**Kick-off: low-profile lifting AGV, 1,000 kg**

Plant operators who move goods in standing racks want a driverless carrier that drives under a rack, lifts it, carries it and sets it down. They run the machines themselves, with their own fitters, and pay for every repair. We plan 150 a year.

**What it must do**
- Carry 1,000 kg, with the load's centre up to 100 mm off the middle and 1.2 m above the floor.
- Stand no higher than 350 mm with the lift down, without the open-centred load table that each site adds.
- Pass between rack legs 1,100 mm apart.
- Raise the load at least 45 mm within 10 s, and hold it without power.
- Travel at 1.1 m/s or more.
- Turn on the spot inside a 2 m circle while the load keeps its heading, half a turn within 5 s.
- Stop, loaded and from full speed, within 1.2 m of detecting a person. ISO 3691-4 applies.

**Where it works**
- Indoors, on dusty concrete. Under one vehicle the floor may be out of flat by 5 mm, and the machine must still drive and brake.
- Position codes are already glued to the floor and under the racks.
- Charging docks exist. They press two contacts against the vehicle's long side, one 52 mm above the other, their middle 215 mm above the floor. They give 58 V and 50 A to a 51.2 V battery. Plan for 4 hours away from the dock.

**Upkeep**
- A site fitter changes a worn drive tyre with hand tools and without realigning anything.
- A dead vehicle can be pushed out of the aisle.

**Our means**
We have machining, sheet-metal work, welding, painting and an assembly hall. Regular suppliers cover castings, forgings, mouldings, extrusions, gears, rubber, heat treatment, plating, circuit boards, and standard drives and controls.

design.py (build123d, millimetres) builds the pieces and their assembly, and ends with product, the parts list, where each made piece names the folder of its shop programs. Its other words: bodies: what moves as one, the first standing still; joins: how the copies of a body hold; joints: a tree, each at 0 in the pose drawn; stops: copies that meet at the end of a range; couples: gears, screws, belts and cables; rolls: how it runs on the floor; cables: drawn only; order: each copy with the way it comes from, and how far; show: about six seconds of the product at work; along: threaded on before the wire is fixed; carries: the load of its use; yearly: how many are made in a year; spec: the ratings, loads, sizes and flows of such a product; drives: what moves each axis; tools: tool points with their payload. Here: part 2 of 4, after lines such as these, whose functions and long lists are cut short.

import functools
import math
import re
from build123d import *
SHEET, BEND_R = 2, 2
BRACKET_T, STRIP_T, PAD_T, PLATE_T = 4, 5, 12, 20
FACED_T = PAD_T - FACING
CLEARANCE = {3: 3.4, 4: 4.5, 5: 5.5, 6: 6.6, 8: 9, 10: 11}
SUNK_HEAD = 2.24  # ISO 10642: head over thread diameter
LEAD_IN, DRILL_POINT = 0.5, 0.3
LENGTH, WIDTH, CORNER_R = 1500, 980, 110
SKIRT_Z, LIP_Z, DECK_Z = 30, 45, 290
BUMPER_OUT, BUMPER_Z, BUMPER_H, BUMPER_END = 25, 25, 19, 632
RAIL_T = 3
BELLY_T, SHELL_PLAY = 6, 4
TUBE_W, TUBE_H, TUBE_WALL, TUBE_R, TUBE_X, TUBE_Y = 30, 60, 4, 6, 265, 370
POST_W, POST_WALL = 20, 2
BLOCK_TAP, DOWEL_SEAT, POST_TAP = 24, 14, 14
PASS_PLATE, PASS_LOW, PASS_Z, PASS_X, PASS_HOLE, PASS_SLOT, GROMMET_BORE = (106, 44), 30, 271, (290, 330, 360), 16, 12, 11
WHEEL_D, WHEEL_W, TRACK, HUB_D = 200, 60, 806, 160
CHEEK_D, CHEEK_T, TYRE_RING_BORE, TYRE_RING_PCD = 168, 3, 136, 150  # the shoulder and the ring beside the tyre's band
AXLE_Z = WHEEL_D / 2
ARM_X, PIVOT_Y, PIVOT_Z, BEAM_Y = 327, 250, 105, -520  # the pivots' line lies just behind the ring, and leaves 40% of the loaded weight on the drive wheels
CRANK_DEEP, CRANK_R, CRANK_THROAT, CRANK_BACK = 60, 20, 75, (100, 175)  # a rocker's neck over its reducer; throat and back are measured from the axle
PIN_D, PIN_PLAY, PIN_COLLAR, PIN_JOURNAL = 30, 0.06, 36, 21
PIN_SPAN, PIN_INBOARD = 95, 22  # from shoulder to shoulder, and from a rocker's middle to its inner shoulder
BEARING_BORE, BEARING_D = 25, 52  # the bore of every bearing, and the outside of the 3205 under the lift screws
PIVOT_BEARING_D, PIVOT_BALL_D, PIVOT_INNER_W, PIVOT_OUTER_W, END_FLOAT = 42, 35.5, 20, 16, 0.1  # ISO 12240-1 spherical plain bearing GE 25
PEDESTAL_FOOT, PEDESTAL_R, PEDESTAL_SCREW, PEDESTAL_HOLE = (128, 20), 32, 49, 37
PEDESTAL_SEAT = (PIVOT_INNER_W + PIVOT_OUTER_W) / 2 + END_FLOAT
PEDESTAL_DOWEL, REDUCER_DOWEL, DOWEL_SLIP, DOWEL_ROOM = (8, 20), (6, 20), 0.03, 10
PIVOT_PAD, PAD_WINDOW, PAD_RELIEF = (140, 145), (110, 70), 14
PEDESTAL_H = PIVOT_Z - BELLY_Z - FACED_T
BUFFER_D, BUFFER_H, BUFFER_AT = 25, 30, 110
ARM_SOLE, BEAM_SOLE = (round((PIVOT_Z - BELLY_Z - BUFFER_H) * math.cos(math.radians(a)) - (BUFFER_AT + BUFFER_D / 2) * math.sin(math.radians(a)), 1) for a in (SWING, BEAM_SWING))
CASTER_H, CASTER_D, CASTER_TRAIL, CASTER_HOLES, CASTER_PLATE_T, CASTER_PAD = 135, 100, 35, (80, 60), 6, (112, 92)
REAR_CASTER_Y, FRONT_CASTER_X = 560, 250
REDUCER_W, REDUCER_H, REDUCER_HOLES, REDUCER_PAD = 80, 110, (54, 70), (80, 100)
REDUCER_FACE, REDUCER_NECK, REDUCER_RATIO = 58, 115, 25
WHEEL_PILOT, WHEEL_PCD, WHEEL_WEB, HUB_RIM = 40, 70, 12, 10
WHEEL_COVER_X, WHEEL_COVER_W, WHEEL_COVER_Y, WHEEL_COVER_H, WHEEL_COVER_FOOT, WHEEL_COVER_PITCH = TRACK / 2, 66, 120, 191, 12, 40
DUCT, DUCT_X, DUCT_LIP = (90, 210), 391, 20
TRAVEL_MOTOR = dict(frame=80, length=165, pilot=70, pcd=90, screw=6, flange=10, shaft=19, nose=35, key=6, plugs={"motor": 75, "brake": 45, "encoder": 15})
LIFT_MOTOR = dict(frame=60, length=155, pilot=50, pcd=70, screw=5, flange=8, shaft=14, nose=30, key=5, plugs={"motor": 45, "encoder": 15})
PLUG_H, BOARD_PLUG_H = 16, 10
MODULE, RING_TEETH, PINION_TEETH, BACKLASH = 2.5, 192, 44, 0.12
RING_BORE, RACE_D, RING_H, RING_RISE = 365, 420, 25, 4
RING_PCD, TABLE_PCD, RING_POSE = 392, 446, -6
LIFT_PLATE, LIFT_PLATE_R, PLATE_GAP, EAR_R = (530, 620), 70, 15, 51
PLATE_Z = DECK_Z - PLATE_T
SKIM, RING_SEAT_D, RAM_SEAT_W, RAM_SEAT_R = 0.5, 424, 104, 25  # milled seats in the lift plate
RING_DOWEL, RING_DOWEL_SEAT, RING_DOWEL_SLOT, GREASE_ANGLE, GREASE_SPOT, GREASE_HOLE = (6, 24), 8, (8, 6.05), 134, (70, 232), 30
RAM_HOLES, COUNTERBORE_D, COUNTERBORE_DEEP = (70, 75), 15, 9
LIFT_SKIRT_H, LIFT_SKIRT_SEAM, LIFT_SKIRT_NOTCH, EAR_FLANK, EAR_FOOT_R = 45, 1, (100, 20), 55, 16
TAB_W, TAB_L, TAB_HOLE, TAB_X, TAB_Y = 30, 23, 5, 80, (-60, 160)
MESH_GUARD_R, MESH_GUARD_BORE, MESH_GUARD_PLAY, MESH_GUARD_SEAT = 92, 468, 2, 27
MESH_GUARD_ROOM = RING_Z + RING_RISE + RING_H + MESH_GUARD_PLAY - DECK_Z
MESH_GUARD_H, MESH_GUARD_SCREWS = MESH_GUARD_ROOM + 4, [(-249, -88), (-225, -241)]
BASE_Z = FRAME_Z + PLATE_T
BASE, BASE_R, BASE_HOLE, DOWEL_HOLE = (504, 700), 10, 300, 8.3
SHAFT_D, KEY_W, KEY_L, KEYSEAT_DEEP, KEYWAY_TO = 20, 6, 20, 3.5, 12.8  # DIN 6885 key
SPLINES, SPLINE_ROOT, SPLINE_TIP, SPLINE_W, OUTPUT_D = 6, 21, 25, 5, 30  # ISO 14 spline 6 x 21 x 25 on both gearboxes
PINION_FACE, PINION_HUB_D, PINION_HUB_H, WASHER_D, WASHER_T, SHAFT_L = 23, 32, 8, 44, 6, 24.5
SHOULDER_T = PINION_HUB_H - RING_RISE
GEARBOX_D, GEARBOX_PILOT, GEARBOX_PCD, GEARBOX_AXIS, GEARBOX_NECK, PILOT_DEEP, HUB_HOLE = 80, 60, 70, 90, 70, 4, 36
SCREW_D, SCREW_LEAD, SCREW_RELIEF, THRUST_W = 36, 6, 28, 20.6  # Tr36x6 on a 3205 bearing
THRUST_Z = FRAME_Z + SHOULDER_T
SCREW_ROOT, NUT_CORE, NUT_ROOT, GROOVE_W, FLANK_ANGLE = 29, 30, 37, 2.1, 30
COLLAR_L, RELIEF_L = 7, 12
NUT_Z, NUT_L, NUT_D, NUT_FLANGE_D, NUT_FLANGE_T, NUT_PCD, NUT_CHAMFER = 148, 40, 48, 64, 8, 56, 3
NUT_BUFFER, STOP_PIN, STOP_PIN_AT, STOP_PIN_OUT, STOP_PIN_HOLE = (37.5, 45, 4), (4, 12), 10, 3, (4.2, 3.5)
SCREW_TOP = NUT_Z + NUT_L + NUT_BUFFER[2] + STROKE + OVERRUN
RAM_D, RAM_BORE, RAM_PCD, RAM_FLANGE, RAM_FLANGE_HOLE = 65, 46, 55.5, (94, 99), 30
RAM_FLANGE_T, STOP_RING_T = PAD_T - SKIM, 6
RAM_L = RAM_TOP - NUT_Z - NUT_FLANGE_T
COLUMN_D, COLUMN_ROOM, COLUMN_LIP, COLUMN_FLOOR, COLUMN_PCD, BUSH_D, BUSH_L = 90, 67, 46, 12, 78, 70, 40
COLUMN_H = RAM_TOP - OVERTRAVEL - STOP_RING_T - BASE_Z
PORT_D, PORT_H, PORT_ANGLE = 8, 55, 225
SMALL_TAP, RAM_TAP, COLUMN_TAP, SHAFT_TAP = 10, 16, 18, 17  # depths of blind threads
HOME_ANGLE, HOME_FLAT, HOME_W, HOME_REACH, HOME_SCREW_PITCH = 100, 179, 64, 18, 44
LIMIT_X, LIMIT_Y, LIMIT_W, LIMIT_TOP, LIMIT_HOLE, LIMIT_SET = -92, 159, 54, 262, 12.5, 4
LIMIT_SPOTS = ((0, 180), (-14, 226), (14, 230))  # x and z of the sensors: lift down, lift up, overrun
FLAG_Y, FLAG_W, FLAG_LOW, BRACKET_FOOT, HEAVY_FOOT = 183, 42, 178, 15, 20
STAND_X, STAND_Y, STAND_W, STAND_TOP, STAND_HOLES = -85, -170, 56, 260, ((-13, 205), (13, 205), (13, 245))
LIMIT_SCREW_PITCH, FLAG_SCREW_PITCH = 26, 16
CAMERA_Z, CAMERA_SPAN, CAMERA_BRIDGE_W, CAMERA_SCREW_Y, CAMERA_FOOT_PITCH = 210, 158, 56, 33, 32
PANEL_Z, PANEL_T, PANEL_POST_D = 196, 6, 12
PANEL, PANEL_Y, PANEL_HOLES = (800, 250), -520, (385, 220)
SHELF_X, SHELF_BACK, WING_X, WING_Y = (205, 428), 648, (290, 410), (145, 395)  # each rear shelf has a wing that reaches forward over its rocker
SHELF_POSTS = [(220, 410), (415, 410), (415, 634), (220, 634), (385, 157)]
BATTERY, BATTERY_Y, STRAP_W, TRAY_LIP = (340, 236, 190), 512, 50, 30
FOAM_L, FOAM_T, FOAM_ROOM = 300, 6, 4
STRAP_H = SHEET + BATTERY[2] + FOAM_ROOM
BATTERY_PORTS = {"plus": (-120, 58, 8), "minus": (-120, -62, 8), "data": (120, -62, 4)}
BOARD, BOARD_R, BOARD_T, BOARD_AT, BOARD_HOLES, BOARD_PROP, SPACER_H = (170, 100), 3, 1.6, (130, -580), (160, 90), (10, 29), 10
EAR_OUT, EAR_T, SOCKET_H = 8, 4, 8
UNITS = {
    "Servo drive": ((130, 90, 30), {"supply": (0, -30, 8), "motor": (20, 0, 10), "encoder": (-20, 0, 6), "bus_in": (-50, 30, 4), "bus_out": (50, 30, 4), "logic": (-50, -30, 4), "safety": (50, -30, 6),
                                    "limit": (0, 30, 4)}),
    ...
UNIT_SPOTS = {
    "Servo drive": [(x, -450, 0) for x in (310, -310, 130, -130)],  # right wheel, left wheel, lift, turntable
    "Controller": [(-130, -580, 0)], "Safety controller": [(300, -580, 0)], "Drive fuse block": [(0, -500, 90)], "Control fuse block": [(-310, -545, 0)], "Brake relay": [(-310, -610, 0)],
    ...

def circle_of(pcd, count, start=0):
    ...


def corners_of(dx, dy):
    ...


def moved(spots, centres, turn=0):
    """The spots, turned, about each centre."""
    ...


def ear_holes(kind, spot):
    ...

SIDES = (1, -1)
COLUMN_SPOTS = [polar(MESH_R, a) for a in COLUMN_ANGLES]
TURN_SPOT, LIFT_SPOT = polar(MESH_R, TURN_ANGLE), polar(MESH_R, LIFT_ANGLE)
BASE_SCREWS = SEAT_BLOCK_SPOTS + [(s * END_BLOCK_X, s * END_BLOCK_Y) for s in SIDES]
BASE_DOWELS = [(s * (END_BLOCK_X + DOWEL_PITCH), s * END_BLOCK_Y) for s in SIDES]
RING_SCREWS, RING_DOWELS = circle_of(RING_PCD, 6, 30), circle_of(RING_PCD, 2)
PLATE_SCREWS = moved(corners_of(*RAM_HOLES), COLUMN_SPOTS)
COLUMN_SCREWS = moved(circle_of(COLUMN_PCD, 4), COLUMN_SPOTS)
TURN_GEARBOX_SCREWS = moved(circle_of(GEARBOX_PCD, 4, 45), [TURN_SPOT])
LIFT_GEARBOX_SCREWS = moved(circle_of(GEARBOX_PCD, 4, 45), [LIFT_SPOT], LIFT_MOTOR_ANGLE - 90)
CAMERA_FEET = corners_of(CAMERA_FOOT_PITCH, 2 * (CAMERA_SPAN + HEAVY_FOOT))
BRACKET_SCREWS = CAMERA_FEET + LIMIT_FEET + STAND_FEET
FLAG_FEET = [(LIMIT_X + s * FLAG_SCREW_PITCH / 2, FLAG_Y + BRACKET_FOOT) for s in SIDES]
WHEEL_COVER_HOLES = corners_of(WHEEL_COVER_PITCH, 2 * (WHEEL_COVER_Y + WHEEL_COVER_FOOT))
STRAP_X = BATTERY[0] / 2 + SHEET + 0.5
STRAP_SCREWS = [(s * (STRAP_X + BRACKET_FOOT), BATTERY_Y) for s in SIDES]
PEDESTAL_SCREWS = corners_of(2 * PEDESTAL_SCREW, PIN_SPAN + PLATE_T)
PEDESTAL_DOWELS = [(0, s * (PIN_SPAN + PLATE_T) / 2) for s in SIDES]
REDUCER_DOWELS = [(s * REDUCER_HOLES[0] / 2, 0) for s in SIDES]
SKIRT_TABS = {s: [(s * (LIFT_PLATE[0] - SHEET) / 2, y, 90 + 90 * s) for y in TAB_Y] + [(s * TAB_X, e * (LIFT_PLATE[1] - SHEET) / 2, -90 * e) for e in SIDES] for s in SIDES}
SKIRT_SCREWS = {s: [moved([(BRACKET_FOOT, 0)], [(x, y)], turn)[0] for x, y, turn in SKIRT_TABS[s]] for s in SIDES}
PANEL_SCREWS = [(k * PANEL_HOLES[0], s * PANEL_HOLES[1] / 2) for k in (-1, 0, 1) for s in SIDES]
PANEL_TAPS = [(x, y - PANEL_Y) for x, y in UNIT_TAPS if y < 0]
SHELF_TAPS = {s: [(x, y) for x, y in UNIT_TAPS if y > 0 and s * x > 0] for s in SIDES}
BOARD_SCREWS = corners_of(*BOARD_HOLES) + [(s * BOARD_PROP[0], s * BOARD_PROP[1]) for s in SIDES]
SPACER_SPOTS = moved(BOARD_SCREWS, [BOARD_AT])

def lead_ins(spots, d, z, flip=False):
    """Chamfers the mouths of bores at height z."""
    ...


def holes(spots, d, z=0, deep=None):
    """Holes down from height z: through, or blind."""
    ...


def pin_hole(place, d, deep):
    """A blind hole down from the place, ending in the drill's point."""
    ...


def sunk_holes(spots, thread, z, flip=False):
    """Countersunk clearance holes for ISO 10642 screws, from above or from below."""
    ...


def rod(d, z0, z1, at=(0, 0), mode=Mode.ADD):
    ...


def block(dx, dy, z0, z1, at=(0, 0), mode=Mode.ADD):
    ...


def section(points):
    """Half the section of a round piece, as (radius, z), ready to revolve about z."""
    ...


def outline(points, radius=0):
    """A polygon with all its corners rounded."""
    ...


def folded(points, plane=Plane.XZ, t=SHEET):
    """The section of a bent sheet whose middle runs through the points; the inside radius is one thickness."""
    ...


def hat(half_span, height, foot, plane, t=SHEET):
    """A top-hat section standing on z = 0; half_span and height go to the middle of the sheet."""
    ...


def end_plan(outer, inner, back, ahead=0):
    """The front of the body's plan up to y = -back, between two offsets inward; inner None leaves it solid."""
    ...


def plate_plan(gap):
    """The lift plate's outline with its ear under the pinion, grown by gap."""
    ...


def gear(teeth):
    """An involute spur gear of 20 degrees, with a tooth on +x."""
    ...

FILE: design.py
def make_pivot_pad():
    """Faced on top. One jig places the holes of all three pads on the welded chassis, so the dowels set the pivots square to each other."""
    with BuildPart() as pad:
        with BuildSketch():
            RectangleRounded(*PIVOT_PAD, 6)
            RectangleRounded(*PAD_WINDOW, 15, mode=Mode.SUBTRACT)
        extrude(amount=FACED_T)
        holes(PEDESTAL_SCREWS, 10)
        holes(PEDESTAL_DOWELS, PEDESTAL_DOWEL[0])
    return pad.part


def make_panel_post():
    """Stands in a hole of the belly plate, flush below."""
    with BuildPart() as post:
        rod(PANEL_POST_D, SKIRT_Z - PANEL_Z, 0)
        holes([(0, 0)], 6, 0, POST_TAP)
    return post.part


def make_bumper_rail():
    with BuildPart() as rail:
        extrude(end_plan(BUMPER_OUT + 0.1, BUMPER_OUT + 0.1 + RAIL_T, BUMPER_END, BUMPER_OUT), BUMPER_H)
    return rail.part


def make_wire_plate():
    """Leads a travel motor's three cables off the rocker. They drop into its slots with their plugs on, and slit grommets hold them there."""
    root = TUBE_X + POST_W / 2
    with BuildPart() as plate:
        with BuildSketch() as plan:
            with Locations((0, -PASS_LOW)):
                Rectangle(*PASS_PLATE, align=(Align.MIN, Align.MIN))
            fillet(plan.vertices().group_by(Axis.X)[-1], 10)
            with Locations([(x - root, 0) for x in PASS_X]):
                Rectangle(PASS_SLOT, PASS_PLATE[1], align=(Align.CENTER, Align.MIN), mode=Mode.SUBTRACT)
        extrude(amount=SHEET)
        holes([(x - root, 0) for x in PASS_X], PASS_HOLE)
    return plate.part


def make_grommet(t, lip):
    """For a wall of thickness t; the lip under z = 0 is the one that is pushed through. Its slit is drawn shut"""
    with BuildPart() as grommet:
        r = PASS_HOLE / 2
        revolve(section([(GROMMET_BORE / 2, -2), (r + lip, -2), (r + lip, 0), (r, 0), (r, t), (r + 3, t), (r + 3, t + 2), (GROMMET_BORE / 2, t + 2)]), Axis.Z)
    return grommet.part


def make_battery_tray():
    half = BATTERY[1] / 2 + BEND_R + SHEET / 2
    with BuildPart() as pan:
        extrude(folded([(-half, TRAY_LIP), (-half, SHEET / 2), (half, SHEET / 2), (half, TRAY_LIP)], Plane.YZ), BATTERY[0] / 2 - 5, both=True)
    return pan.part


def make_battery_strap():
    with BuildPart() as strap:
        extrude(hat(STRAP_X, STRAP_H + SHEET / 2, BRACKET_FOOT + 10, Plane.XZ), STRAP_W / 2, both=True)
        holes([(x, 0) for x, _ in STRAP_SCREWS], CLEARANCE[5])
    return strap.part


def make_foam_pad():
    """Under the strap, which squeezes it by a third onto the battery."""
    with BuildPart() as foam:
        block(FOAM_L, STRAP_W, -FOAM_T, 0)
    return foam.part


def make_wheel_cover():
    with BuildPart() as cover:
        extrude(hat(WHEEL_COVER_Y, WHEEL_COVER_H, WHEEL_COVER_FOOT + 9, Plane.YZ), WHEEL_COVER_W / 2, both=True)
        holes(WHEEL_COVER_HOLES, CLEARANCE[5])
    return cover.part


def make_cable_duct():
    """Carries the harness over a wheel. It is spot-welded on the wheel's cover, so that the shell lifts off past it."""
    half = (DUCT[0] - SHEET) / 2
    with BuildPart() as duct:
        extrude(folded([(-half, DUCT_LIP), (-half, SHEET / 2), (half, SHEET / 2), (half, DUCT_LIP)]), DUCT[1] / 2, both=True)
    return duct.part


# ================================================================ running gear
def make_rocker_arm():
    """Cranked lever about its pivot: the drive hangs under one end, a caster under the other.
    The outboard wheel twists the crank, so its neck is deep and its inside corners are well rounded."""
    drive, caster = AXLE_Z + REDUCER_H / 2 + FACED_T - PIVOT_Z, CASTER_H + PAD_T - PIVOT_Z
    wheel, tail = -PIVOT_Y, REAR_CASTER_Y - PIVOT_Y
    throat, saddle = (wheel + CRANK_THROAT, drive), (wheel + CRANK_BACK[1], 34)
    corners = [(wheel - 44, drive), throat, (throat[0], -ARM_SOLE), (BUFFER_AT + 20, -ARM_SOLE), (tail - 62, caster), (tail + 40, caster), (tail + 40, caster + 14),
               (tail - 62, caster + 30), (110, 34), saddle, (wheel + CRANK_BACK[0], drive + CRANK_DEEP), (wheel + 20, drive + CRANK_DEEP), (wheel - 44, drive + 16)]
    with BuildPart() as arm:
        extrude(outline(corners, [CRANK_R if corner in (throat, saddle) else 5 for corner in corners]), PLATE_T)
        holes([(0, 0)], PIN_D)
        lead_ins([(0, 0)], PIN_D, PLATE_T)
    return arm.part


def make_cross_beam():
    caster = CASTER_H + PAD_T - PIVOT_Z
    half = [(130, -BEAM_SOLE), (FRONT_CASTER_X - 62, caster), (FRONT_CASTER_X + 40, caster), (FRONT_CASTER_X + 40, caster + 14), (FRONT_CASTER_X - 30, caster + 32), (FRONT_CASTER_X - 75, caster + 32), (70, 34)]
    with BuildPart() as beam:
        extrude(outline(half + [(-x, y) for x, y in half[::-1]], 5), PLATE_T)
        holes([(0, 0)], PIN_D)
        lead_ins([(0, 0)], PIN_D, PLATE_T)
    return beam.part


def bolted_pad(size, t, pattern, thread):
    with BuildPart() as pad:
        with BuildSketch():
            RectangleRounded(*size, 10)
        extrude(amount=t)
        holes(corners_of(*pattern), CLEARANCE[thread])
    return pad.part


def make_reducer_pad():
    """Faced and reamed on the welded rocker, true to the pivot pin: a dowel and a diamond pin, its lands square to the line between them, set the wheel's toe."""
    with BuildPart() as pad:
        add(bolted_pad(REDUCER_PAD, FACED_T, REDUCER_HOLES, 8))
        holes(REDUCER_DOWELS, REDUCER_DOWEL[0])
    return pad.part


def make_caster_pad():
    return bolted_pad(CASTER_PAD, PAD_T, CASTER_HOLES, 8)


def pedestal_blank(stock):
    """stock: what is still to come off the sole."""
    with BuildPart() as blank:
        with BuildSketch() as face:
            Circle(PEDESTAL_R)
            Rectangle(2 * PEDESTAL_R, PEDESTAL_H, align=(Align.CENTER, Align.MAX))
            with Locations((0, PEDESTAL_FOOT[1] - PEDESTAL_H)):
                Rectangle(PEDESTAL_FOOT[0], PEDESTAL_FOOT[1] + stock, align=(Align.CENTER, Align.MAX))
            fillet(face.vertices().group_by(Axis.Y)[1], 3)
        extrude(amount=PLATE_T)
        holes([(0, 0)], PEDESTAL_HOLE)
    return blank.part


def make_pedestal():
    """Bearing seat, 42 H7, open toward the arm. The sole is milled, and a dowel right under the seat places it; holes and shoulder are measured from the seat's face."""
    with BuildPart() as pedestal:
        add(pedestal_blank(0))
        holes([(0, 0)], PIVOT_BEARING_D, PLATE_T, PEDESTAL_SEAT)
        lead_ins([(0, 0)], PIVOT_BEARING_D, PLATE_T)
        with Locations([Pos(s * PEDESTAL_SCREW, 0, PLATE_T / 2) * Rot(-90, 0, 0) for s in SIDES]):
            Hole(CLEARANCE[10] / 2)
        sole = Pos(0, -PEDESTAL_H, PLATE_T / 2) * Rot(90, 0, 0)
        pin_hole(sole, PEDESTAL_DOWEL[0] + DOWEL_SLIP, DOWEL_ROOM + 1)
        with Locations(sole):
            lead_ins([(0, 0)], PEDESTAL_DOWEL[0] + DOWEL_SLIP, 0)
    return pedestal.part


JOURNAL_R, PIN_SEAT_R, PIN_R = BEARING_BORE / 2 + 0.005, BEARING_BORE / 2 + 0.01, (PIN_D - PIN_PLAY) / 2  # k5 journals on the lift screws, m6 on the pins


def pin_profile(near):
    """About the middle of its arm: the plain shoulder lies at -near, the collar's one a span further on."""
    far = PIN_SPAN - near
    return [(PIN_SEAT_R - 1, -near - PIN_JOURNAL), (PIN_SEAT_R, 1 - near - PIN_JOURNAL), (PIN_SEAT_R, -near), (PIN_R - LEAD_IN, -near), (PIN_R, 2 - near), (PIN_R, PLATE_T / 2),
            (PIN_COLLAR / 2, PLATE_T / 2), (PIN_COLLAR / 2, far - 4), (PIN_R, far), (PIN_SEAT_R, far), (PIN_SEAT_R, far + PIN_JOURNAL - 1), (PIN_SEAT_R - 1, far + PIN_JOURNAL)]


def pin(near):
    """Slips into its arm up to the collar, and is welded on both faces."""
    profile = pin_profile(near)
    with BuildPart() as turned:
        revolve(section([(0, profile[0][1]), *profile, (0, profile[-1][1])]), Axis.Z)
    return turned.part


def make_pivot_pin():
    """Its long end puts the outer bearing in line with the drive wheel: at the rated load that bearing takes 3 kN."""
    return pin(PIN_INBOARD)


def make_beam_pin():
    return pin(PIN_SPAN / 2)


def make_pivot_bearing(outer):
    """About its middle. Its ball takes up whatever tilt welding leaves in pads and pin."""
    with BuildPart() as ring:
        if outer:
            Cylinder(PIVOT_BEARING_D / 2, PIVOT_OUTER_W)
            chamfer(ring.edges().filter_by(GeomType.CIRCLE), 0.6)
            Sphere(PIVOT_BALL_D / 2 + 0.05, mode=Mode.SUBTRACT)
        else:
            Sphere(PIVOT_BALL_D / 2)
            Cylinder(PIVOT_BALL_D, PIVOT_INNER_W, mode=Mode.INTERSECT)
            holes([(0, 0)], BEARING_BORE)
    return ring.part


def make_bearing_ring(width, outer):
    with BuildPart() as ring:
        rod(BEARING_D if outer else 33.6, 0, width)
        rod(33.7 if outer else BEARING_BORE, 0, width, mode=Mode.SUBTRACT)
        chamfer(ring.edges().filter_by(GeomType.CIRCLE).group_by(SortBy.RADIUS)[-1 if outer else 0], 0.8)
    return ring.part


def make_buffer():
    """Its stud is cut flush with the belly plate."""
    with BuildPart() as buffer:
        rod(BUFFER_D, 0, BUFFER_H)
        rod(6, -BELLY_T, 0)
    return buffer.part


HUB_INSIDE = REDUCER_FACE - (TRACK / 2 - WHEEL_W / 2 - ARM_X)  # the web's seat, from the tyre's inner edge
HUB_R = HUB_D / 2 + 0.04  # the tyre's steel band, sold 0.25 under size to be pressed on, is drawn at its nominal bore
TYRE_SCREWS = circle_of(TYRE_RING_PCD, 6, 30)


def make_wheel_hub():
    """z = 0 is the shoulder that the tyre is pressed against."""
    rim, pilot, web = HUB_D / 2 - HUB_RIM, WHEEL_PILOT / 2, HUB_INSIDE + WHEEL_WEB
    with BuildPart() as hub:
        revolve(section([(pilot + LEAD_IN, HUB_INSIDE), (rim - 2, HUB_INSIDE), (rim, HUB_INSIDE - 2), (rim, -CHEEK_T), (CHEEK_D / 2, -CHEEK_T), (CHEEK_D / 2, 0), (HUB_R, 0),
                         (HUB_R, WHEEL_W - 2), (HUB_R - 1, WHEEL_W), (rim, WHEEL_W), (rim, web + 2), (rim - 2, web), (pilot, web), (pilot, HUB_INSIDE + LEAD_IN)]), Axis.Z)
        holes(circle_of(WHEEL_PCD, 6), CLEARANCE[8])
        holes(TYRE_SCREWS, 4, WHEEL_W, SMALL_TAP)
    return hub.part


def make_tyre_ring():
    """Keeps the tyre from walking off when the vehicle turns on the spot."""
    with BuildPart() as ring:
        rod(CHEEK_D, 0, CHEEK_T)
        holes([(0, 0)], TYRE_RING_BORE)
        sunk_holes(TYRE_SCREWS, 4, CHEEK_T)
    return ring.part


def make_tyre():
    with BuildPart() as tyre:
        rod(WHEEL_D, 0, WHEEL_W)
        fillet(tyre.edges().filter_by(GeomType.CIRCLE), 5)
        holes([(0, 0)], HUB_D)
        lead_ins([(0, 0)], HUB_D, 0, flip=True)
    return tyre.part


def make_caster_plate():
    with BuildPart() as plate:
        with BuildSketch():
            RectangleRounded(CASTER_PAD[0] - 6, CASTER_PAD[1] - 6, 10)
        extrude(amount=-CASTER_PLATE_T)
        rod(72, -22.5, -CASTER_PLATE_T)
        rod(40.1, -22.5, -CASTER_PLATE_T, mode=Mode.SUBTRACT)
        holes(corners_of(*CASTER_HOLES), CLEARANCE[8])
    return plate.part


def make_caster_fork():
    """Swivels about z under its plate; the axle trails toward +y."""
    axle = CASTER_D / 2 - CASTER_H
    with BuildPart() as fork:
        rod(82, -31, -23)
        rod(40, -23, -CASTER_PLATE_T)
        for s in SIDES:
            extrude(Plane.YZ.offset(38 * s - 3) * outline([(-22, -23), (-22, -44), (CASTER_TRAIL - 12, axle - 16), (CASTER_TRAIL + 20, axle - 16), (CASTER_TRAIL + 20, axle + 10), (22, -23)], 4), 6)
        block(82, 36, -31, -23)
        with Locations(Pos(0, CASTER_TRAIL, axle) * Rot(0, 90, 0)):
            Cylinder(6, 84)
    return fork.part


def make_caster_wheels():
    half = [(6.05, 34.5), (12, 34.5), (12, 28), (38, 28), (40, 32), (CASTER_D / 2 - 4, 32), (CASTER_D / 2, 28), (CASTER_D / 2, 8), (CASTER_D / 2 - 4, 4), (12, 4)]
    with BuildPart() as wheels:
        revolve(section(half + [(r, -z) for r, z in half[::-1]]), Axis.Z)
    return wheels.part


# ---------------------------------------------------------------- servo motors and reducers
def make_motor(frame, length, pilot, pcd, screw, flange, shaft, nose, key, plugs):
    """Flange at z = 0, then stator, brake and encoder cap; the plugs face +y."""
    bolts, brake, cap = circle_of(pcd, 4, 45), 62 - length, 28 - length
    with BuildPart() as motor:
        with BuildSketch():
            RectangleRounded(frame, frame, 5)
        extrude(amount=-flange)
        holes(bolts, CLEARANCE[screw])
        for top, low, size in ((-flange, brake + 2, frame), (brake + 2, brake, frame - 3), (brake, cap, frame), (cap, -length, frame - 4)):
            with BuildSketch(Plane.XY.offset(top)):
                Rectangle(size, size)
                with Locations(circle_of(pcd + 16, 4, 45)):
                    Circle(screw + 9, mode=Mode.SUBTRACT)
            extrude(amount=low - top)
        rod(pilot, 0, 3)
        for back in plugs.values():
            block(20, PLUG_H + 4, back - length - 10, back - length + 10, (0, (frame + PLUG_H - 4) / 2))
        rod(shaft + 0.1, 8 - length, 3, mode=Mode.SUBTRACT)
        rod(frame / 2 + 1, brake + 6, -flange - 6, mode=Mode.SUBTRACT)
        rod(frame - 22, brake - 19, brake - 13, mode=Mode.SUBTRACT)
        rod(frame / 2 + 2, cap - 14, cap - 10, mode=Mode.SUBTRACT)
    return motor.part


def make_rotor(frame, length, pilot, pcd, screw, flange, shaft, nose, key, plugs):
    """Keyed shaft with its magnets, brake disc and encoder disc."""
    brake, cap = 62 - length, 28 - length
    with BuildPart() as rotor:
        rod(shaft, 9 - length, nose)
        rod(frame / 2, brake + 6.1, -flange - 6.1)
        rod(frame - 24, brake - 18, brake - 14)
        rod(frame / 2, cap - 13, cap - 11)
        block(key, key, 8, nose - 2, (0, shaft / 2 - 0.5))
    return rotor.part


def make_reducer_input(reach, frame, length, pilot, pcd, screw, flange, shaft, nose, key, plugs):
    """Keyed sleeve on the motor's shaft, ending in the bevel pinion; z = 0 is the motor's flange."""
    with BuildPart() as sleeve:
        rod(shaft + 14, 5, nose + 4)
        rod(18, nose + 4, reach - 14)
        rod(shaft + 0.01, 5, nose, mode=Mode.SUBTRACT)
        block(key + 0.02, key + 0.6, 5, nose, (0, shaft / 2 - 0.5), Mode.SUBTRACT)
    return sleeve.part


def motor_neck(place, reach, flange_t, motor):
    """A reducer's flange for its motor, with the bore for the input sleeve."""
    with Locations(place):
        block(motor["frame"], motor["frame"], 0, flange_t)
        rod(motor["pilot"], flange_t, reach - 35)
        rod(motor["pilot"] + 0.02, 0, 4, mode=Mode.SUBTRACT)
        rod(motor["shaft"] + 14.1, 4, motor["nose"] + 4.1, mode=Mode.SUBTRACT)
        rod(19, 4, reach - 12, mode=Mode.SUBTRACT)
        for bolt in circle_of(motor["pcd"], 4, 45):
            rod(motor["screw"], 0, flange_t, bolt, Mode.SUBTRACT)


REDUCER_INLET = Location(Plane((0, -REDUCER_NECK, 0), x_dir=(-1, 0, 0), z_dir=(0, 1, 0)))
REDUCER_OUTLET = Location(Plane.YZ)


def make_reducer_housing():
    """The wheel's axle is x, the motor lies toward -y. It is tapped and reamed above and below, so it serves both sides."""
    with BuildPart() as housing:
        with BuildSketch(Plane.YZ):
            RectangleRounded(REDUCER_H, REDUCER_H, 8)
        extrude(amount=REDUCER_W / 2, both=True)
        motor_neck(REDUCER_INLET, REDUCER_NECK, 14, TRAVEL_MOTOR)
        with Locations(REDUCER_OUTLET):
            rod(100, 0, REDUCER_FACE - 16.5)
            rod(84, -30, 20, mode=Mode.SUBTRACT)
            rod(70.1, 20, REDUCER_FACE, mode=Mode.SUBTRACT)
        with Locations(REDUCER_INLET):
            rod(19, 4, REDUCER_NECK - 12, mode=Mode.SUBTRACT)
        for s in SIDES:
            for bolt in corners_of(*REDUCER_HOLES):
                rod(8, s * REDUCER_H / 2, s * (REDUCER_H / 2 - 16), bolt, Mode.SUBTRACT)
            for spot in REDUCER_DOWELS:
                rod(REDUCER_DOWEL[0] + DOWEL_SLIP, s * REDUCER_H / 2, s * (REDUCER_H / 2 - DOWEL_ROOM), spot, Mode.SUBTRACT)
    return housing.part


def make_reducer_output():
    with BuildPart() as output:
        rod(80, 10, 19.9)
        rod(70, 19.9, REDUCER_FACE - 16)
        rod(92, REDUCER_FACE - 16, REDUCER_FACE)
        rod(WHEEL_PILOT - 0.02, REDUCER_FACE, REDUCER_FACE + 8)
        chamfer(output.edges().group_by(Axis.Z)[-1], 1)
        holes(circle_of(WHEEL_PCD, 6), 8, REDUCER_FACE, 15)
    return output.part


GEARBOX_INLET = Location(Plane((0, GEARBOX_NECK, -GEARBOX_AXIS), x_dir=(0, 0, 1), z_dir=(0, -1, 0)))


def make_gearbox_housing():
    """Its output face is z = 0; the motor lies toward +y."""
    with BuildPart() as housing:
        rod(GEARBOX_D, 35 - GEARBOX_AXIS, 0)
        with BuildSketch(Plane.XY.offset(-GEARBOX_AXIS)):
            RectangleRounded(GEARBOX_D, GEARBOX_D, 26)
        extrude(amount=35, both=True)
        rod(GEARBOX_PILOT - 0.02, 0, PILOT_DEEP - 1)
        motor_neck(GEARBOX_INLET, GEARBOX_NECK, 12, LIFT_MOTOR)
        rod(58, -GEARBOX_AXIS - 20, -20, mode=Mode.SUBTRACT)
        rod(OUTPUT_D + 0.1, -20, PILOT_DEEP, mode=Mode.SUBTRACT)
        holes(circle_of(GEARBOX_PCD, 4, 45), 6, 0, 14)
    return housing.part


def splines(tip_d, width, z0, z1, mode=Mode.ADD):
    """The straight teeth of an ISO 14 spline, or their grooves; one lies on +x."""
    with Locations((0, 0, z0)), PolarLocations(0, SPLINES):
        Box(tip_d / 2, width, z1 - z0, align=(Align.MIN, Align.CENTER, Align.MIN), mode=mode)


def make_gearbox_output():
    """The turntable's peak, 183 N m at this shaft, presses the splines' hardened flanks with about 100 MPa."""
    shoulder = PLATE_T - SHOULDER_T
    with BuildPart() as output:
        rod(54, 10 - GEARBOX_AXIS, -20.1)
        rod(OUTPUT_D, -20.1, shoulder)
        rod(SPLINE_ROOT, shoulder, shoulder + SHAFT_L)
        chamfer(output.edges().group_by(Axis.Z)[-1], LEAD_IN)
        splines(SPLINE_TIP - 0.5, SPLINE_W - 0.02, shoulder, shoulder + SHAFT_L - 1)
        holes([(0, 0)], 8, shoulder + SHAFT_L, 19)
    return output.part


# ================================================================ lift and turntable
def make_lift_base():
    """Carries the four columns and the lift drive, and is the lid of the timing gears that hang under it. Two dowels centre the ring among its five pinions.
    All the ring's teeth pass under the plugged hole in one stroke: there they are seen and greased, and carry the grease to the pinions"""
    with BuildPart() as base:
        with BuildSketch():
            RectangleRounded(*BASE, BASE_R)
        extrude(amount=PLATE_T)
        holes([(0, 0)], BASE_HOLE)
        for spots, seat, deep, through in ((COLUMN_SPOTS, BEARING_D, PLATE_T - SHOULDER_T, COLUMN_LIP), ([LIFT_SPOT], GEARBOX_PILOT, PILOT_DEEP, HUB_HOLE)):
            holes(spots, through)
            holes(spots, seat, PLATE_T, deep)
            lead_ins(spots, seat, PLATE_T)
        sunk_holes(COLUMN_SCREWS + LIFT_GEARBOX_SCREWS, 6, 0, flip=True)
        holes(BASE_SCREWS, CLEARANCE[10])
        holes(BASE_DOWELS, DOWEL_HOLE)
        holes(RING_SCREWS, 8)
        holes(RING_DOWELS, RING_DOWEL[0])
        holes([GREASE_SPOT], GREASE_HOLE)
        holes(BRACKET_SCREWS, 5)
    return base.part


def make_grease_plug():
    with BuildPart() as cap:
        r = GREASE_HOLE / 2 + 0.3
        revolve(section([(0, -8), (r - 1, -8), (r, -6), (r, 0), (r + 4, 0), (r + 4, 3), (0, 3)]), Axis.Z)
    return cap.part


def make_grease_nipple():
    """DIN 71412 A, M6, in the bore of each slewing ring."""
    with BuildPart() as nipple:
        with BuildSketch():
            RegularPolygon(7 / 2, 6, major_radius=False)
        extrude(amount=3)
        rod(6, -5.5, 0)
        revolve(section([(0, 3), (2.4, 3), (2.4, 5.5), (3.25, 7), (2.2, 10), (0, 10)]), Axis.Z)
    return nipple.part


HOME = Rot(0, 0, HOME_ANGLE - 90) * Pos(0, HOME_FLAT, 0)  # the flat in the plate's bore, at the plate's underside


RAM_SEAT_END = COLUMN_SPOTS[0][1] - RAM_FLANGE[1] / 2 - 5  # each ram's seat runs from here out to the plate's end


def lift_plate_blank():
    with BuildPart() as blank:
        with BuildSketch():
            add(plate_plan(0))
            Circle(RING_BORE / 2, mode=Mode.SUBTRACT)
            with Locations(HOME):
                Rectangle(2 * HOME_W, 10, align=(Align.CENTER, Align.MIN))
        extrude(amount=PLATE_T)
        holes([TURN_SPOT], HUB_HOLE)
    return blank.part


def make_lift_plate():
    """The seats of the ring and the rams are milled flat. The rams find their places in the screws' clearance holes, and are tightened with the lift down."""
    with BuildPart() as plate:
        add(lift_plate_blank())
        holes([(0, 0)], RING_SEAT_D, PLATE_T, SKIM)
        with BuildSketch():
            with Locations([(x, math.copysign(RAM_SEAT_END + RAM_SEAT_W, y)) for x, y in COLUMN_SPOTS]):
                RectangleRounded(RAM_SEAT_W, 2 * RAM_SEAT_W, RAM_SEAT_R)
        extrude(amount=SKIM, mode=Mode.SUBTRACT)
        holes(PLATE_SCREWS, CLEARANCE[8])
        holes(PLATE_SCREWS, COUNTERBORE_D, PLATE_T, COUNTERBORE_DEEP)
        sunk_holes(TURN_GEARBOX_SCREWS, 6, PLATE_T)
        rod(GEARBOX_PILOT, 0, PILOT_DEEP, TURN_SPOT, Mode.SUBTRACT)
        lead_ins([TURN_SPOT], GEARBOX_PILOT, 0, flip=True)
        holes(RING_SCREWS, 8)
        holes(MESH_GUARD_SCREWS, 5, PLATE_T, SMALL_TAP)
        for foot in FLAG_FEET + SKIRT_SCREWS[1] + SKIRT_SCREWS[-1]:
            rod(4, 0, SMALL_TAP, foot, Mode.SUBTRACT)
        with Locations([HOME * Pos(s * HOME_SCREW_PITCH / 2, 0, PLATE_T / 2) * Rot(90, 0, 0) for s in SIDES]):
            Hole(4 / 2, SMALL_TAP)
    return plate.part


def make_mesh_guard():
    """Stands on the lift plate, fills the wedges between the turntable and its pinion, and roofs their mesh"""
    with BuildPart() as guard:
        with BuildSketch():
            add(plate_plan(0))
            with Locations(TURN_SPOT):
                Circle(MESH_GUARD_R, mode=Mode.INTERSECT)
            Circle(MESH_GUARD_BORE / 2, mode=Mode.SUBTRACT)
        extrude(amount=MESH_GUARD_H)
        for spot, teeth in (((0, 0), RING_TEETH), (TURN_SPOT, PINION_TEETH)):
            rod(MODULE * (teeth + 2) + 2 * MESH_GUARD_PLAY, 0, MESH_GUARD_ROOM, spot, Mode.SUBTRACT)
        holes(MESH_GUARD_SCREWS, CLEARANCE[5])
        holes(MESH_GUARD_SCREWS, 10, MESH_GUARD_H, MESH_GUARD_H - MESH_GUARD_SEAT)
    return guard.part


def skirt_plan(inset):
    """The lift plate's outline, inset, with a short straight on each flank of its ear for the rolls."""
    side, ear, (x, y) = inset - LIFT_PLATE[0] / 2, EAR_R - inset, TURN_SPOT
    apex = x - ear / math.cos(math.radians(EAR_FLANK))
    feet = [(side, y + s * (side - apex) / math.tan(math.radians(EAR_FLANK))) for s in SIDES]
    with BuildSketch() as plan:
        RectangleRounded(LIFT_PLATE[0] - 2 * inset, LIFT_PLATE[1] - 2 * inset, LIFT_PLATE_R - inset)
        add(outline([(apex, y), *feet]))
        for corner, radius in (((apex, y), ear), *((foot, EAR_FOOT_R + inset) for foot in feet)):
            fillet(plan.vertices().sort_by_distance(corner)[0], radius)
    return plan.sketch

def lift_skirt(side):
    """It is notched over the lift gearbox"""
    with BuildPart() as skirt:
        with BuildSketch():
            add(skirt_plan(0))
            add(skirt_plan(SHEET), mode=Mode.SUBTRACT)
            with Locations((side * (WIDTH + LIFT_SKIRT_SEAM) / 2, 0)):
                Rectangle(WIDTH, LENGTH, mode=Mode.INTERSECT)
        extrude(amount=-LIFT_SKIRT_H)
        block(LIFT_SKIRT_NOTCH[0], GEARBOX_D, -LIFT_SKIRT_H, LIFT_SKIRT_NOTCH[1] - LIFT_SKIRT_H, LIFT_SPOT, Mode.SUBTRACT)
        for x, y, turn in SKIRT_TABS[side]:
            tab = Pos(x, y) * Rot(0, 0, turn)
            with Locations(tab):
                block(2 * SHEET, TAB_W + 2 * SHEET, -3 * SHEET, 0, mode=Mode.SUBTRACT)
            extrude(tab * folded([(0, -3 * SHEET), (0, -SHEET / 2), (TAB_L, -SHEET / 2)]), TAB_W / 2, both=True)
        holes(SKIRT_SCREWS[side], TAB_HOLE)
    return skirt.part


def make_right_lift_skirt():
    return lift_skirt(1)


def make_left_lift_skirt():
    return lift_skirt(-1)


GREASE_PORT = Rot(0, 0, GREASE_ANGLE) * Pos(RING_BORE / 2, 0, RING_H / 2) * Rot(0, -90, 0)  # in the race's bore, z inward


def make_inner_race():
    """The timing ring sits on two dowels: one in a hole, one in a radial slot that takes up their distance and the aluminium base's growth.
    The turntable has one pinion only: its backlash is set by shifting the ring in its screws' clearance holes."""
    r = RACE_D / 2
    with BuildPart() as race:
        revolve(section([(RING_BORE / 2 + 1, 0), (r - 0.05, 0), (r - 0.05, 11), (r + 3, 14.5), (r - 0.05, 18), (r - 0.05, RING_H - 2), (r - 4, RING_H - 2), (r - 4, RING_H),
                         (RING_BORE / 2 + 1, RING_H), (RING_BORE / 2, RING_H - 1), (RING_BORE / 2, 1)]), Axis.Z)
        with Locations([(x, y, RING_H) for x, y in RING_SCREWS]):
            CounterBoreHole(CLEARANCE[8] / 2, 7.5, 9)
        with Locations(GREASE_PORT):
            Cylinder(3, 16, mode=Mode.SUBTRACT)
        with BuildSketch():
            with Locations(RING_DOWELS[0]):
                Circle(RING_DOWEL_SLOT[1] / 2)
            with Locations(RING_DOWELS[1]):
                SlotOverall(*RING_DOWEL_SLOT)
        extrude(amount=RING_DOWEL_SEAT + 2, mode=Mode.SUBTRACT)
    return race.part


def make_race_seal():
    r = RACE_D / 2
    with BuildPart() as seal:
        revolve(section([(r - 4, RING_H - 2), (r - 0.1, RING_H - 2), (r - 0.1, RING_H + 3), (r - 4, RING_H + 0.5)]), Axis.Z)
    return seal.part


@functools.cache
def make_toothed_race():
    r, tip, top = RACE_D / 2, MODULE * (RING_TEETH / 2 + 1), RING_RISE + RING_H
    with BuildPart() as race:
        extrude(Pos(0, 0, RING_RISE) * gear(RING_TEETH), RING_H)
        revolve(section([(tip - 3, top), (tip + 1, top - 2), (tip + 1, top)]), Axis.Z, mode=Mode.SUBTRACT)
        revolve(section([(0, 0), (r, 0), (r, 10.95), (r + 3.1, 14.5), (r, 18.05), (r, top), (0, top)]), Axis.Z, mode=Mode.SUBTRACT)
        holes(circle_of(TABLE_PCD, 12), 8, top, 16)
    return race.part


PINION_H, PINION_BORE, PINION_RECESS, KEYWAY_W = PINION_HUB_H + PINION_FACE, SHAFT_D + 0.02, WASHER_D + 1, KEY_W + 0.02


SPLINE_BORE, SPLINE_GROOVE = SPLINE_ROOT + 0.02, (SPLINE_TIP + 0.2, SPLINE_W + 0.04)


def pinion_blank(bore_d):
    """z = 0 is the hub's face, which bears on a lift screw's bearing or on a gearbox shaft's shoulder."""
    bore, hub = bore_d / 2, PINION_HUB_D / 2
    with BuildPart() as blank:
        extrude(Pos(0, 0, PINION_HUB_H) * gear(PINION_TEETH), PINION_FACE)
        revolve(section([(0, 0), (hub - LEAD_IN, 0), (hub, LEAD_IN), (hub, PINION_HUB_H), (0, PINION_HUB_H)]), Axis.Z)
        revolve(section([(0, 0), (bore + 0.8, 0), (bore, 0.8), (bore, PINION_H), (0, PINION_H)]), Axis.Z, mode=Mode.SUBTRACT)
        holes([(0, 0)], PINION_RECESS, PINION_H, WASHER_T)
    return blank.part


def make_pinion():
    """Keyed to a lift screw. The four rams are wound to one height on a gauge before their pinions go on: a tooth is 0.14 mm of lift, so they stand level within 0.07"""
    with BuildPart() as pinion:
        add(pinion_blank(PINION_BORE))
        block(KEYWAY_TO, KEYWAY_W, 0, PINION_H, (KEYWAY_TO / 2, 0), Mode.SUBTRACT)
    return pinion.part


def make_drive_pinion():
    """Splined to a gearbox, and centred on its ground bore. Beside the turntable its top stays under the ring's, clear of a load table."""
    with BuildPart() as pinion:
        add(pinion_blank(SPLINE_BORE))
        splines(*SPLINE_GROOVE, 0, PINION_H, Mode.SUBTRACT)
    return pinion.part


def make_end_washer():
    """Holds a pinion on its shaft."""
    r = WASHER_D / 2
    with BuildPart() as washer:
        revolve(section([(0, 0), (r, 0), (r, WASHER_T - LEAD_IN), (r - LEAD_IN, WASHER_T), (0, WASHER_T)]), Axis.Z)
        sunk_holes([(0, 0)], 8, WASHER_T)
    return washer.part


def make_stop_washer():
    """The nut's upper stop. It is pinned to its lift screw, so that the buffer's drag can't undo the stop screw"""
    with BuildPart() as washer:
        add(make_end_washer())
        pin_hole(Pos(STOP_PIN_AT, 0, 0) * Rot(180, 0, 0), *STOP_PIN_HOLE)
    return washer.part


def make_stop_pin():
    """ISO 8752 spring pin; its slit is drawn shut"""
    with BuildPart() as spring_pin:
        add(make_dowel(*STOP_PIN))
        holes([(0, 0)], 0.6 * STOP_PIN[0])
    return spring_pin.part


def make_nut_buffer():
    """Lies on a nut, inside its ram. The four give about 1 mm and share a stalled drive, 6 kN each at most, so the screws can't wedge"""
    return make_washer(*NUT_BUFFER)


SCREW_L = SCREW_TOP - THRUST_Z
THREAD_FROM = THRUST_W + COLLAR_L + RELIEF_L
GROOVE_FROM = NUT_Z - THRUST_Z - 2.5 * SCREW_LEAD
KEY_Z = -3 - KEY_L / 2
SCREW_PROFILE = [(SHAFT_D / 2 - LEAD_IN, -SHAFT_L), (SHAFT_D / 2, LEAD_IN - SHAFT_L), (SHAFT_D / 2, 0.4), (JOURNAL_R - LEAD_IN, 0.4), (JOURNAL_R, 0.4 + LEAD_IN), (JOURNAL_R, THRUST_W),
                 (PINION_HUB_D / 2, THRUST_W), (PINION_HUB_D / 2, THRUST_W + COLLAR_L), (SCREW_RELIEF / 2, THRUST_W + COLLAR_L), (SCREW_RELIEF / 2, THREAD_FROM),
                 (SCREW_D / 2, THREAD_FROM), (SCREW_D / 2, SCREW_L - 4), (SCREW_RELIEF / 2, SCREW_L)]


def trapezoid_grooves(root_r, mouth_r, first, turns):
    """The groove of a right-handed ISO 2904 thread, turn by turn; it passes +x at the height first."""
    mouth_w = GROOVE_W + 2 * abs(mouth_r - root_r) * math.tan(math.radians(FLANK_ANGLE / 2))
    profile = section([(root_r, -GROOVE_W / 2), (mouth_r, -mouth_w / 2), (mouth_r, mouth_w / 2), (root_r, GROOVE_W / 2)]).face()
    turn = Solid.sweep(profile, Wire([Edge.make_helix(SCREW_LEAD, SCREW_LEAD, root_r)]), is_frenet=True)
    return [Pos(0, 0, first + k * SCREW_LEAD) * turn for k in range(turns)]


def make_lift_screw():
    """Tr36x6; z = 0 is the underside of its bearing"""
    with BuildPart() as screw:
        revolve(section([(0, -SHAFT_L), *SCREW_PROFILE, (0, SCREW_L)]), Axis.Z)
        for groove in trapezoid_grooves(SCREW_ROOT / 2, SCREW_D / 2 + 0.5, GROOVE_FROM, math.ceil((SCREW_L - GROOVE_FROM) / SCREW_LEAD) + 1):
            add(groove, mode=Mode.SUBTRACT)
        holes([(0, 0)], 8, SCREW_L, SHAFT_TAP)
        pin_hole(Pos(STOP_PIN_AT, 0, SCREW_L), STOP_PIN[0], STOP_PIN[1] - STOP_PIN_OUT)
        rod(8, -SHAFT_L, SHAFT_TAP - SHAFT_L, mode=Mode.SUBTRACT)
        with BuildSketch(Plane.YZ.offset(SHAFT_D / 2 - KEYSEAT_DEEP)):
            with Locations((0, KEY_Z)):
                SlotOverall(KEY_L, KEY_W, rotation=90)
        extrude(amount=KEY_W, mode=Mode.SUBTRACT)
    return screw.part


def make_key():
    with BuildPart() as key:
        with BuildSketch(Plane.YZ):
            SlotOverall(KEY_L, KEY_W, rotation=90)
        extrude(amount=KEY_W)
    return key.part


NUT_R = NUT_D / 2 - 0.015


def make_lift_nut():
    with BuildPart() as nut:
        revolve(section([(NUT_CORE / 2, NUT_CHAMFER), (NUT_CORE / 2 + NUT_CHAMFER, 0), (NUT_FLANGE_D / 2, 0), (NUT_FLANGE_D / 2, NUT_FLANGE_T), (NUT_R, NUT_FLANGE_T), (NUT_R, NUT_L - 1), (NUT_R - 1, NUT_L),
                         (NUT_CORE / 2 + NUT_CHAMFER, NUT_L), (NUT_CORE / 2, NUT_L - NUT_CHAMFER)]), Axis.Z)
        for groove in trapezoid_grooves(NUT_ROOT / 2, NUT_CORE / 2 - 0.5, -SCREW_LEAD, math.ceil(NUT_L / SCREW_LEAD) + 1):
            add(groove, mode=Mode.SUBTRACT)
        holes(circle_of(NUT_PCD, 4, 45), CLEARANCE[4])
    return nut.part


RAM_PLAY = 0.15  # off the ground diameter: the chrome takes 0.02 of it, and the bush closes 0.05 as it is pressed in
RAM_R, RAM_SEAT = (RAM_D - RAM_PLAY) / 2, NUT_L - NUT_FLANGE_T + 2


def make_ram():
    """Slides in its column's bush, and carries the plate on its nut"""
    with BuildPart() as ram:
        revolve(section([(NUT_D / 2 + LEAD_IN, 0), (RAM_R - LEAD_IN, 0), (RAM_R, 2), (RAM_R, RAM_L - LEAD_IN), (RAM_R - LEAD_IN, RAM_L), (RAM_BORE / 2, RAM_L), (RAM_BORE / 2, RAM_SEAT),
                         (NUT_D / 2, RAM_SEAT), (NUT_D / 2, LEAD_IN)]), Axis.Z)
        holes(circle_of(RAM_PCD, 4), 5, RAM_L, RAM_TAP)
        for bolt in circle_of(NUT_PCD, 4, 45):
            rod(4, 0, SMALL_TAP, bolt, Mode.SUBTRACT)
    return ram.part


def make_ram_flange():
    """Both faces are ground parallel, so that the ram stands square to the plate"""
    with BuildPart() as flange:
        with BuildSketch():
            RectangleRounded(*RAM_FLANGE, 12)
        extrude(amount=RAM_FLANGE_T)
        holes([(0, 0)], RAM_FLANGE_HOLE)
        holes(corners_of(*RAM_HOLES), 8)
        sunk_holes(circle_of(RAM_PCD, 4), 5, RAM_FLANGE_T)
    return flange.part


COLUMN_SEAT = THRUST_Z + THRUST_W + 0.1 - BASE_Z  # the column stands on the base, not on the bearing


def make_column():
    """Centred by the bearing that it holds down; the guide bush sits in its top. Its port vents it, and lets the raised lift's screw be greased from the ring's bore"""
    r = COLUMN_D / 2
    with BuildPart() as column:
        revolve(section([(BEARING_D / 2 + LEAD_IN, 0), (r - 1, 0), (r, 1), (r, COLUMN_H - 1), (r - 1, COLUMN_H), (BUSH_D / 2 + LEAD_IN, COLUMN_H), (BUSH_D / 2, COLUMN_H - LEAD_IN),
                         (BUSH_D / 2, COLUMN_H - BUSH_L), (COLUMN_ROOM / 2, COLUMN_H - BUSH_L), (COLUMN_ROOM / 2, COLUMN_FLOOR), (COLUMN_LIP / 2, COLUMN_FLOOR),
                         (COLUMN_LIP / 2, COLUMN_SEAT), (BEARING_D / 2, COLUMN_SEAT), (BEARING_D / 2, LEAD_IN)]), Axis.Z)
        for bolt in circle_of(COLUMN_PCD, 4):
            rod(6, 0, COLUMN_TAP, bolt, Mode.SUBTRACT)
        with Locations(Rot(0, 0, PORT_ANGLE) * Pos(r, 0, PORT_H) * Rot(0, 90, 0)):
            Cylinder(PORT_D / 2, r, mode=Mode.SUBTRACT)
    return column.part


def make_stop_ring():
    """Rubber on a column's top: it takes the ram's flange softly, so that the screw can't wedge on an overrun, and keeps dirt from the bush"""
    with BuildPart() as ring:
        rod(COLUMN_D - 2, 0, STOP_RING_T)
        holes([(0, 0)], RAM_D + 1)
    return ring.part


def make_guide_bush():
    with BuildPart() as bush:
        rod(BUSH_D + 0.08, 0, BUSH_L)
        holes([(0, 0)], RAM_D + 0.03)
        chamfer(bush.edges().filter_by(GeomType.CIRCLE), LEAD_IN)
    return bush.part


HOME_TOP = PLATE_T + 3


def make_home_bracket():
    """Screwed to the flat in the plate's bore (y = 0); its shelf points inward. Its sensor reads the 5 mm flag under a load table, when one is fitted;
    the ring's own angle comes from its motor's multi-turn absolute encoder."""
    with BuildPart() as bracket:
        extrude(folded([(-SHEET / 2, 0), (-SHEET / 2, HOME_TOP - SHEET / 2), (-HOME_REACH - 13, HOME_TOP - SHEET / 2)], Plane.YZ), HOME_W / 2, both=True)
        holes([(0, -HOME_REACH)], LIMIT_HOLE)
        with Locations([Pos(s * HOME_SCREW_PITCH / 2, 0, PLATE_T / 2) * Rot(90, 0, 0) for s in SIDES]):
            Hole(CLEARANCE[4] / 2)
    return bracket.part


def make_limit_bracket():
    """Stands on the lift base; the middle of its upright is y = 0. Slots set the three switching points."""
    top = LIMIT_TOP - BASE_Z - BRACKET_T / 2
    with BuildPart() as bracket:
        extrude(folded([(HEAVY_FOOT + 9, BRACKET_T / 2), (0, BRACKET_T / 2), (0, top), (-21, top)], Plane.YZ, BRACKET_T), LIMIT_W / 2, both=True)
        holes([(s * LIMIT_SCREW_PITCH / 2, HEAVY_FOOT) for s in SIDES], CLEARANCE[5])
        with BuildSketch(Plane.XZ):
            with Locations([(x, z - BASE_Z) for x, z in LIMIT_SPOTS]):
                SlotCenterToCenter(2 * LIMIT_SET, LIMIT_HOLE, rotation=90)
        extrude(amount=BRACKET_T, both=True, mode=Mode.SUBTRACT)
    return bracket.part


def make_cable_stand():
    """Holds the fixed ends of the three loops that follow the lift plate; they slip in from the sides"""
    with BuildPart() as stand:
        extrude(folded([(-HEAVY_FOOT - 9, BRACKET_T / 2), (0, BRACKET_T / 2), (0, STAND_TOP - BASE_Z)], Plane.YZ, BRACKET_T), STAND_W / 2, both=True)
        holes([(s * LIMIT_SCREW_PITCH / 2, -HEAVY_FOOT) for s in SIDES], CLEARANCE[5])
        with Locations([Pos(x, 0, z - BASE_Z) * Rot(90, 0, 0) for x, z in STAND_HOLES]):
            Hole(PASS_HOLE / 2)
        for x, z in STAND_HOLES:
            block(STAND_W / 2, 2 * BRACKET_T, z - BASE_Z - PASS_SLOT / 2, z - BASE_Z + PASS_SLOT / 2, (x + math.copysign(STAND_W / 4, x), 0), Mode.SUBTRACT)
    return stand.part


def make_limit_flag():
    """Hangs under the lift plate: its edge frees the lower sensor 2 mm into the stroke, the upper one 2 mm before its end, and the overrun sensor 2 mm past it"""
    with BuildPart() as flag:
        extrude(folded([(BRACKET_FOOT + 8, -SHEET / 2), (0, -SHEET / 2), (0, FLAG_LOW - PLATE_Z)], Plane.YZ), FLAG_W / 2, both=True)
        holes([(s * FLAG_SCREW_PITCH / 2, BRACKET_FOOT) for s in SIDES], CLEARANCE[4])
    return flag.part


def make_camera_bridge():
    with BuildPart() as bridge:
        extrude(hat(CAMERA_SPAN, CAMERA_Z - BASE_Z - BRACKET_T / 2, HEAVY_FOOT + 9, Plane.YZ, BRACKET_T), CAMERA_BRIDGE_W / 2, both=True)
        holes(CAMERA_FEET, CLEARANCE[5])
        holes([(0, s * CAMERA_SCREW_Y) for s in SIDES], CLEARANCE[4])
    return bridge.part


def make_camera():
    """Code reader with its ring light; the lens faces +z, the plug +x"""
    with BuildPart() as camera:
        with BuildSketch():
            RectangleRounded(50, 50, 6)
        extrude(amount=42)
        block(20, 2 * CAMERA_SCREW_Y + 14, 0, EAR_T)
        revolve(section([(0, 42), (20, 42), (20, 48), (12, 48), (9, 45), (0, 45)]), Axis.Z)
        with Locations(Pos(25, 0, 20) * Rot(0, 90, 0)):
            Cylinder(6, 2 * SOCKET_H)
        holes([(0, s * CAMERA_SCREW_Y) for s in SIDES], CLEARANCE[4])
    return camera.part


# ================================================================ electrics
def make_panel():
    with BuildPart() as panel:
        with BuildSketch():
            RectangleRounded(*PANEL, 10)
            with Locations(moved([UNIT_SPOTS["Controller"][0][:2]], [(0, -PANEL_Y)])):
                RectangleRounded(130, 60, 15, mode=Mode.SUBTRACT)
        extrude(amount=PANEL_T)
        holes(PANEL_SCREWS, CLEARANCE[6])
        holes(PANEL_TAPS, 4)
        holes(moved(SPACER_SPOTS, [(0, -PANEL_Y)]), 3)
    return panel.part


def shelf(side):
    """Beside the battery, in the vehicle's own x and y."""
    (inner, outer), (wing_in, wing_out), (tip, root) = SHELF_X, WING_X, WING_Y
    corners = [(inner, root), (wing_in, root), (wing_in, tip), (wing_out, tip), (wing_out, root - 25), (outer, root), (outer, SHELF_BACK), (inner, SHELF_BACK)]
    with BuildPart() as plate:
        extrude(outline([(side * x, y) for x, y in corners], 10), PANEL_T)
        holes([(side * x, y) for x, y in SHELF_POSTS], CLEARANCE[6])
        holes(SHELF_TAPS[side], 4)
    return plate.part


def make_power_shelf():
    return shelf(-1)


def make_charging_shelf():
    return shelf(1)


def make_unit(kind):
    """A boxed unit on two ears, with a keyed plug for each of its cables."""
    (length, width, height), plugs = UNITS[kind]
    with BuildPart() as unit:
        with BuildSketch():
            RectangleRounded(length, width, 3)
        extrude(amount=height)
        if kind in ("Servo drive", "Controller", "Converter", "Brake resistor"):
            with Locations([(0, s * width / 2, z) for s in SIDES for z in range(8, height - 4, 6)]):
                Box(length - 12, 10, 3, mode=Mode.SUBTRACT)  # cooling fins
        block(length + 4 * EAR_OUT, 24, 0, EAR_T)
        holes(ear_holes(kind, (0, 0, 0)), CLEARANCE[4])
        for x, y, d in plugs.values():
            block(d + 7, d + 5, height, height + SOCKET_H, (x, y))
    return unit.part


def make_battery():
    with BuildPart() as battery:
        block(*BATTERY[:2], 0, BATTERY[2])
        fillet(battery.edges().filter_by(Axis.Z), 8)
        chamfer(battery.edges().group_by(Axis.Z)[-1], 2)
        for x, y, d in BATTERY_PORTS.values():
            rod(d + 12, BATTERY[2], BATTERY[2] + SOCKET_H, (x, y))
        with Locations([(0, s * 75, BATTERY[2]) for s in SIDES]):  # handles
            Box(130, 16, 24, align=(Align.CENTER, Align.CENTER, Align.MIN))
            Box(106, 16, 16, align=(Align.CENTER, Align.CENTER, Align.MIN), mode=Mode.SUBTRACT)
    return battery.part


def make_io_board():
    with BuildPart() as board:
        with BuildSketch():
            RectangleRounded(*BOARD, BOARD_R)
        extrude(amount=BOARD_T)
        holes(BOARD_SCREWS, 3.2)
    return board.part


def make_spacer():
    with BuildPart() as spacer:
        with BuildSketch():
            RegularPolygon(5.5 / 2, 6, major_radius=False)
        extrude(amount=SPACER_H)
        rod(3, -PANEL_T, 0)
        holes([(0, 0)], 3, SPACER_H, 7)
    return spacer.part


# ================================================================ fasteners
# Screws in tapped holes go in with medium thread locker; through screws have nylon-insert nuts.
SCREWS = {
    "Deck screw": ("ISO7380", 5, 10), "Cover screw": ("ISO7380", 4, 8), "Socket screw": ("ISO7380", 4, 10), "Bar screw": ("ISO10642", 5, 25), "Terminal screw": ("ISO10642", 5, 35),
    "Scanner screw": ("ISO4762", 4, 8), "Tyre screw": ("ISO10642", 4, 10), "Shell screw": ("ISO4762", 6, 14),
    "Pedestal screw": ("ISO4762", 10, 30), "Reducer screw": ("ISO4762", 8, 25), "Wheel screw": ("ISO4762", 8, 25), "Travel motor screw": ("ISO4762", 6, 20),
    "Caster screw": ("ISO4762", 8, 30), "Wheel cover screw": ("ISO4762", 5, 8), "Strap screw": ("ISO4762", 5, 8),
    "Base screw": ("ISO4762", 10, 40), "Ring screw": ("ISO4762", 8, 30), "Column screw": ("ISO10642", 6, 35), "Gearbox screw": ("ISO10642", 6, 30),
    "Lift motor screw": ("ISO4762", 5, 16), "Pinion screw": ("ISO10642", 8, 20), "Stop screw": ("ISO10642", 8, 20), "Nut screw": ("ISO4762", 4, 16),
    "Flange screw": ("ISO10642", 5, 25), "Plate screw": ("ISO4762", 8, 20), "Bracket screw": ("ISO4762", 5, 16), "Flag screw": ("ISO4762", 4, 10), "Skirt screw": ("ISO7380", 4, 10), "Guard screw": ("ISO4762", 5, 35),
    "Home screw": ("ISO7380", 4, 10), "Camera screw": ("ISO4762", 4, 20), "Panel screw": ("ISO4762", 6, 16), "Unit screw": ("ISO4762", 4, 10), "Board screw": ("ISO4762", 3, 6)}
CAP_HEAD = {3: (5.5, 2.5), 4: (7, 3), 5: (8.5, 4), 6: (10, 5), 8: (13, 6), 10: (16, 8)}  # head and key of ISO 4762
LOW_KEY = {4: 2.5, 5: 3, 6: 4, 8: 5}
NUTS = {"Bar nut": (5, 8, 6.2), "Camera nut": (4, 7, 5), "Scanner nut": (4, 7, 5), "Caster nut": (8, 13, 9.2),
        "Sensor nut": (12, 18, 6), "Dock nut": (18, 24, 5), "Button nut": (22, 26, 4), "Antenna nut": (16, 22, 5)}  # thread, flats, height


@functools.cache
def make_screw(standard, d, length):
    with BuildPart() as screw:
        rod(d, -length, 0)
        if standard == "ISO4762":
            top, key = d, CAP_HEAD[d][1]
            rod(CAP_HEAD[d][0], 0, top)
        elif standard == "ISO7380":
            top, key = 0.55 * d, LOW_KEY[d]
            with BuildSketch(Plane.XZ):
                with BuildLine():
                    Polyline((0.4 * d, top), (0, top), (0, 0), (0.95 * d, 0), (0.95 * d, 0.08 * d))
                    RadiusArc((0.95 * d, 0.08 * d), (0.4 * d, top), -d)
                make_face()
            revolve(axis=Axis.Z)
        else:
            top, key = 0, LOW_KEY[d]
            revolve(section([(0, 0), (SUNK_HEAD * d / 2, 0), (0, -SUNK_HEAD * d / 2)]), Axis.Z)
        with BuildSketch(Plane.XY.offset(top)):
            RegularPolygon(key / 2, 6, major_radius=False)
        extrude(amount=-0.45 * d, mode=Mode.SUBTRACT)
    return screw.part
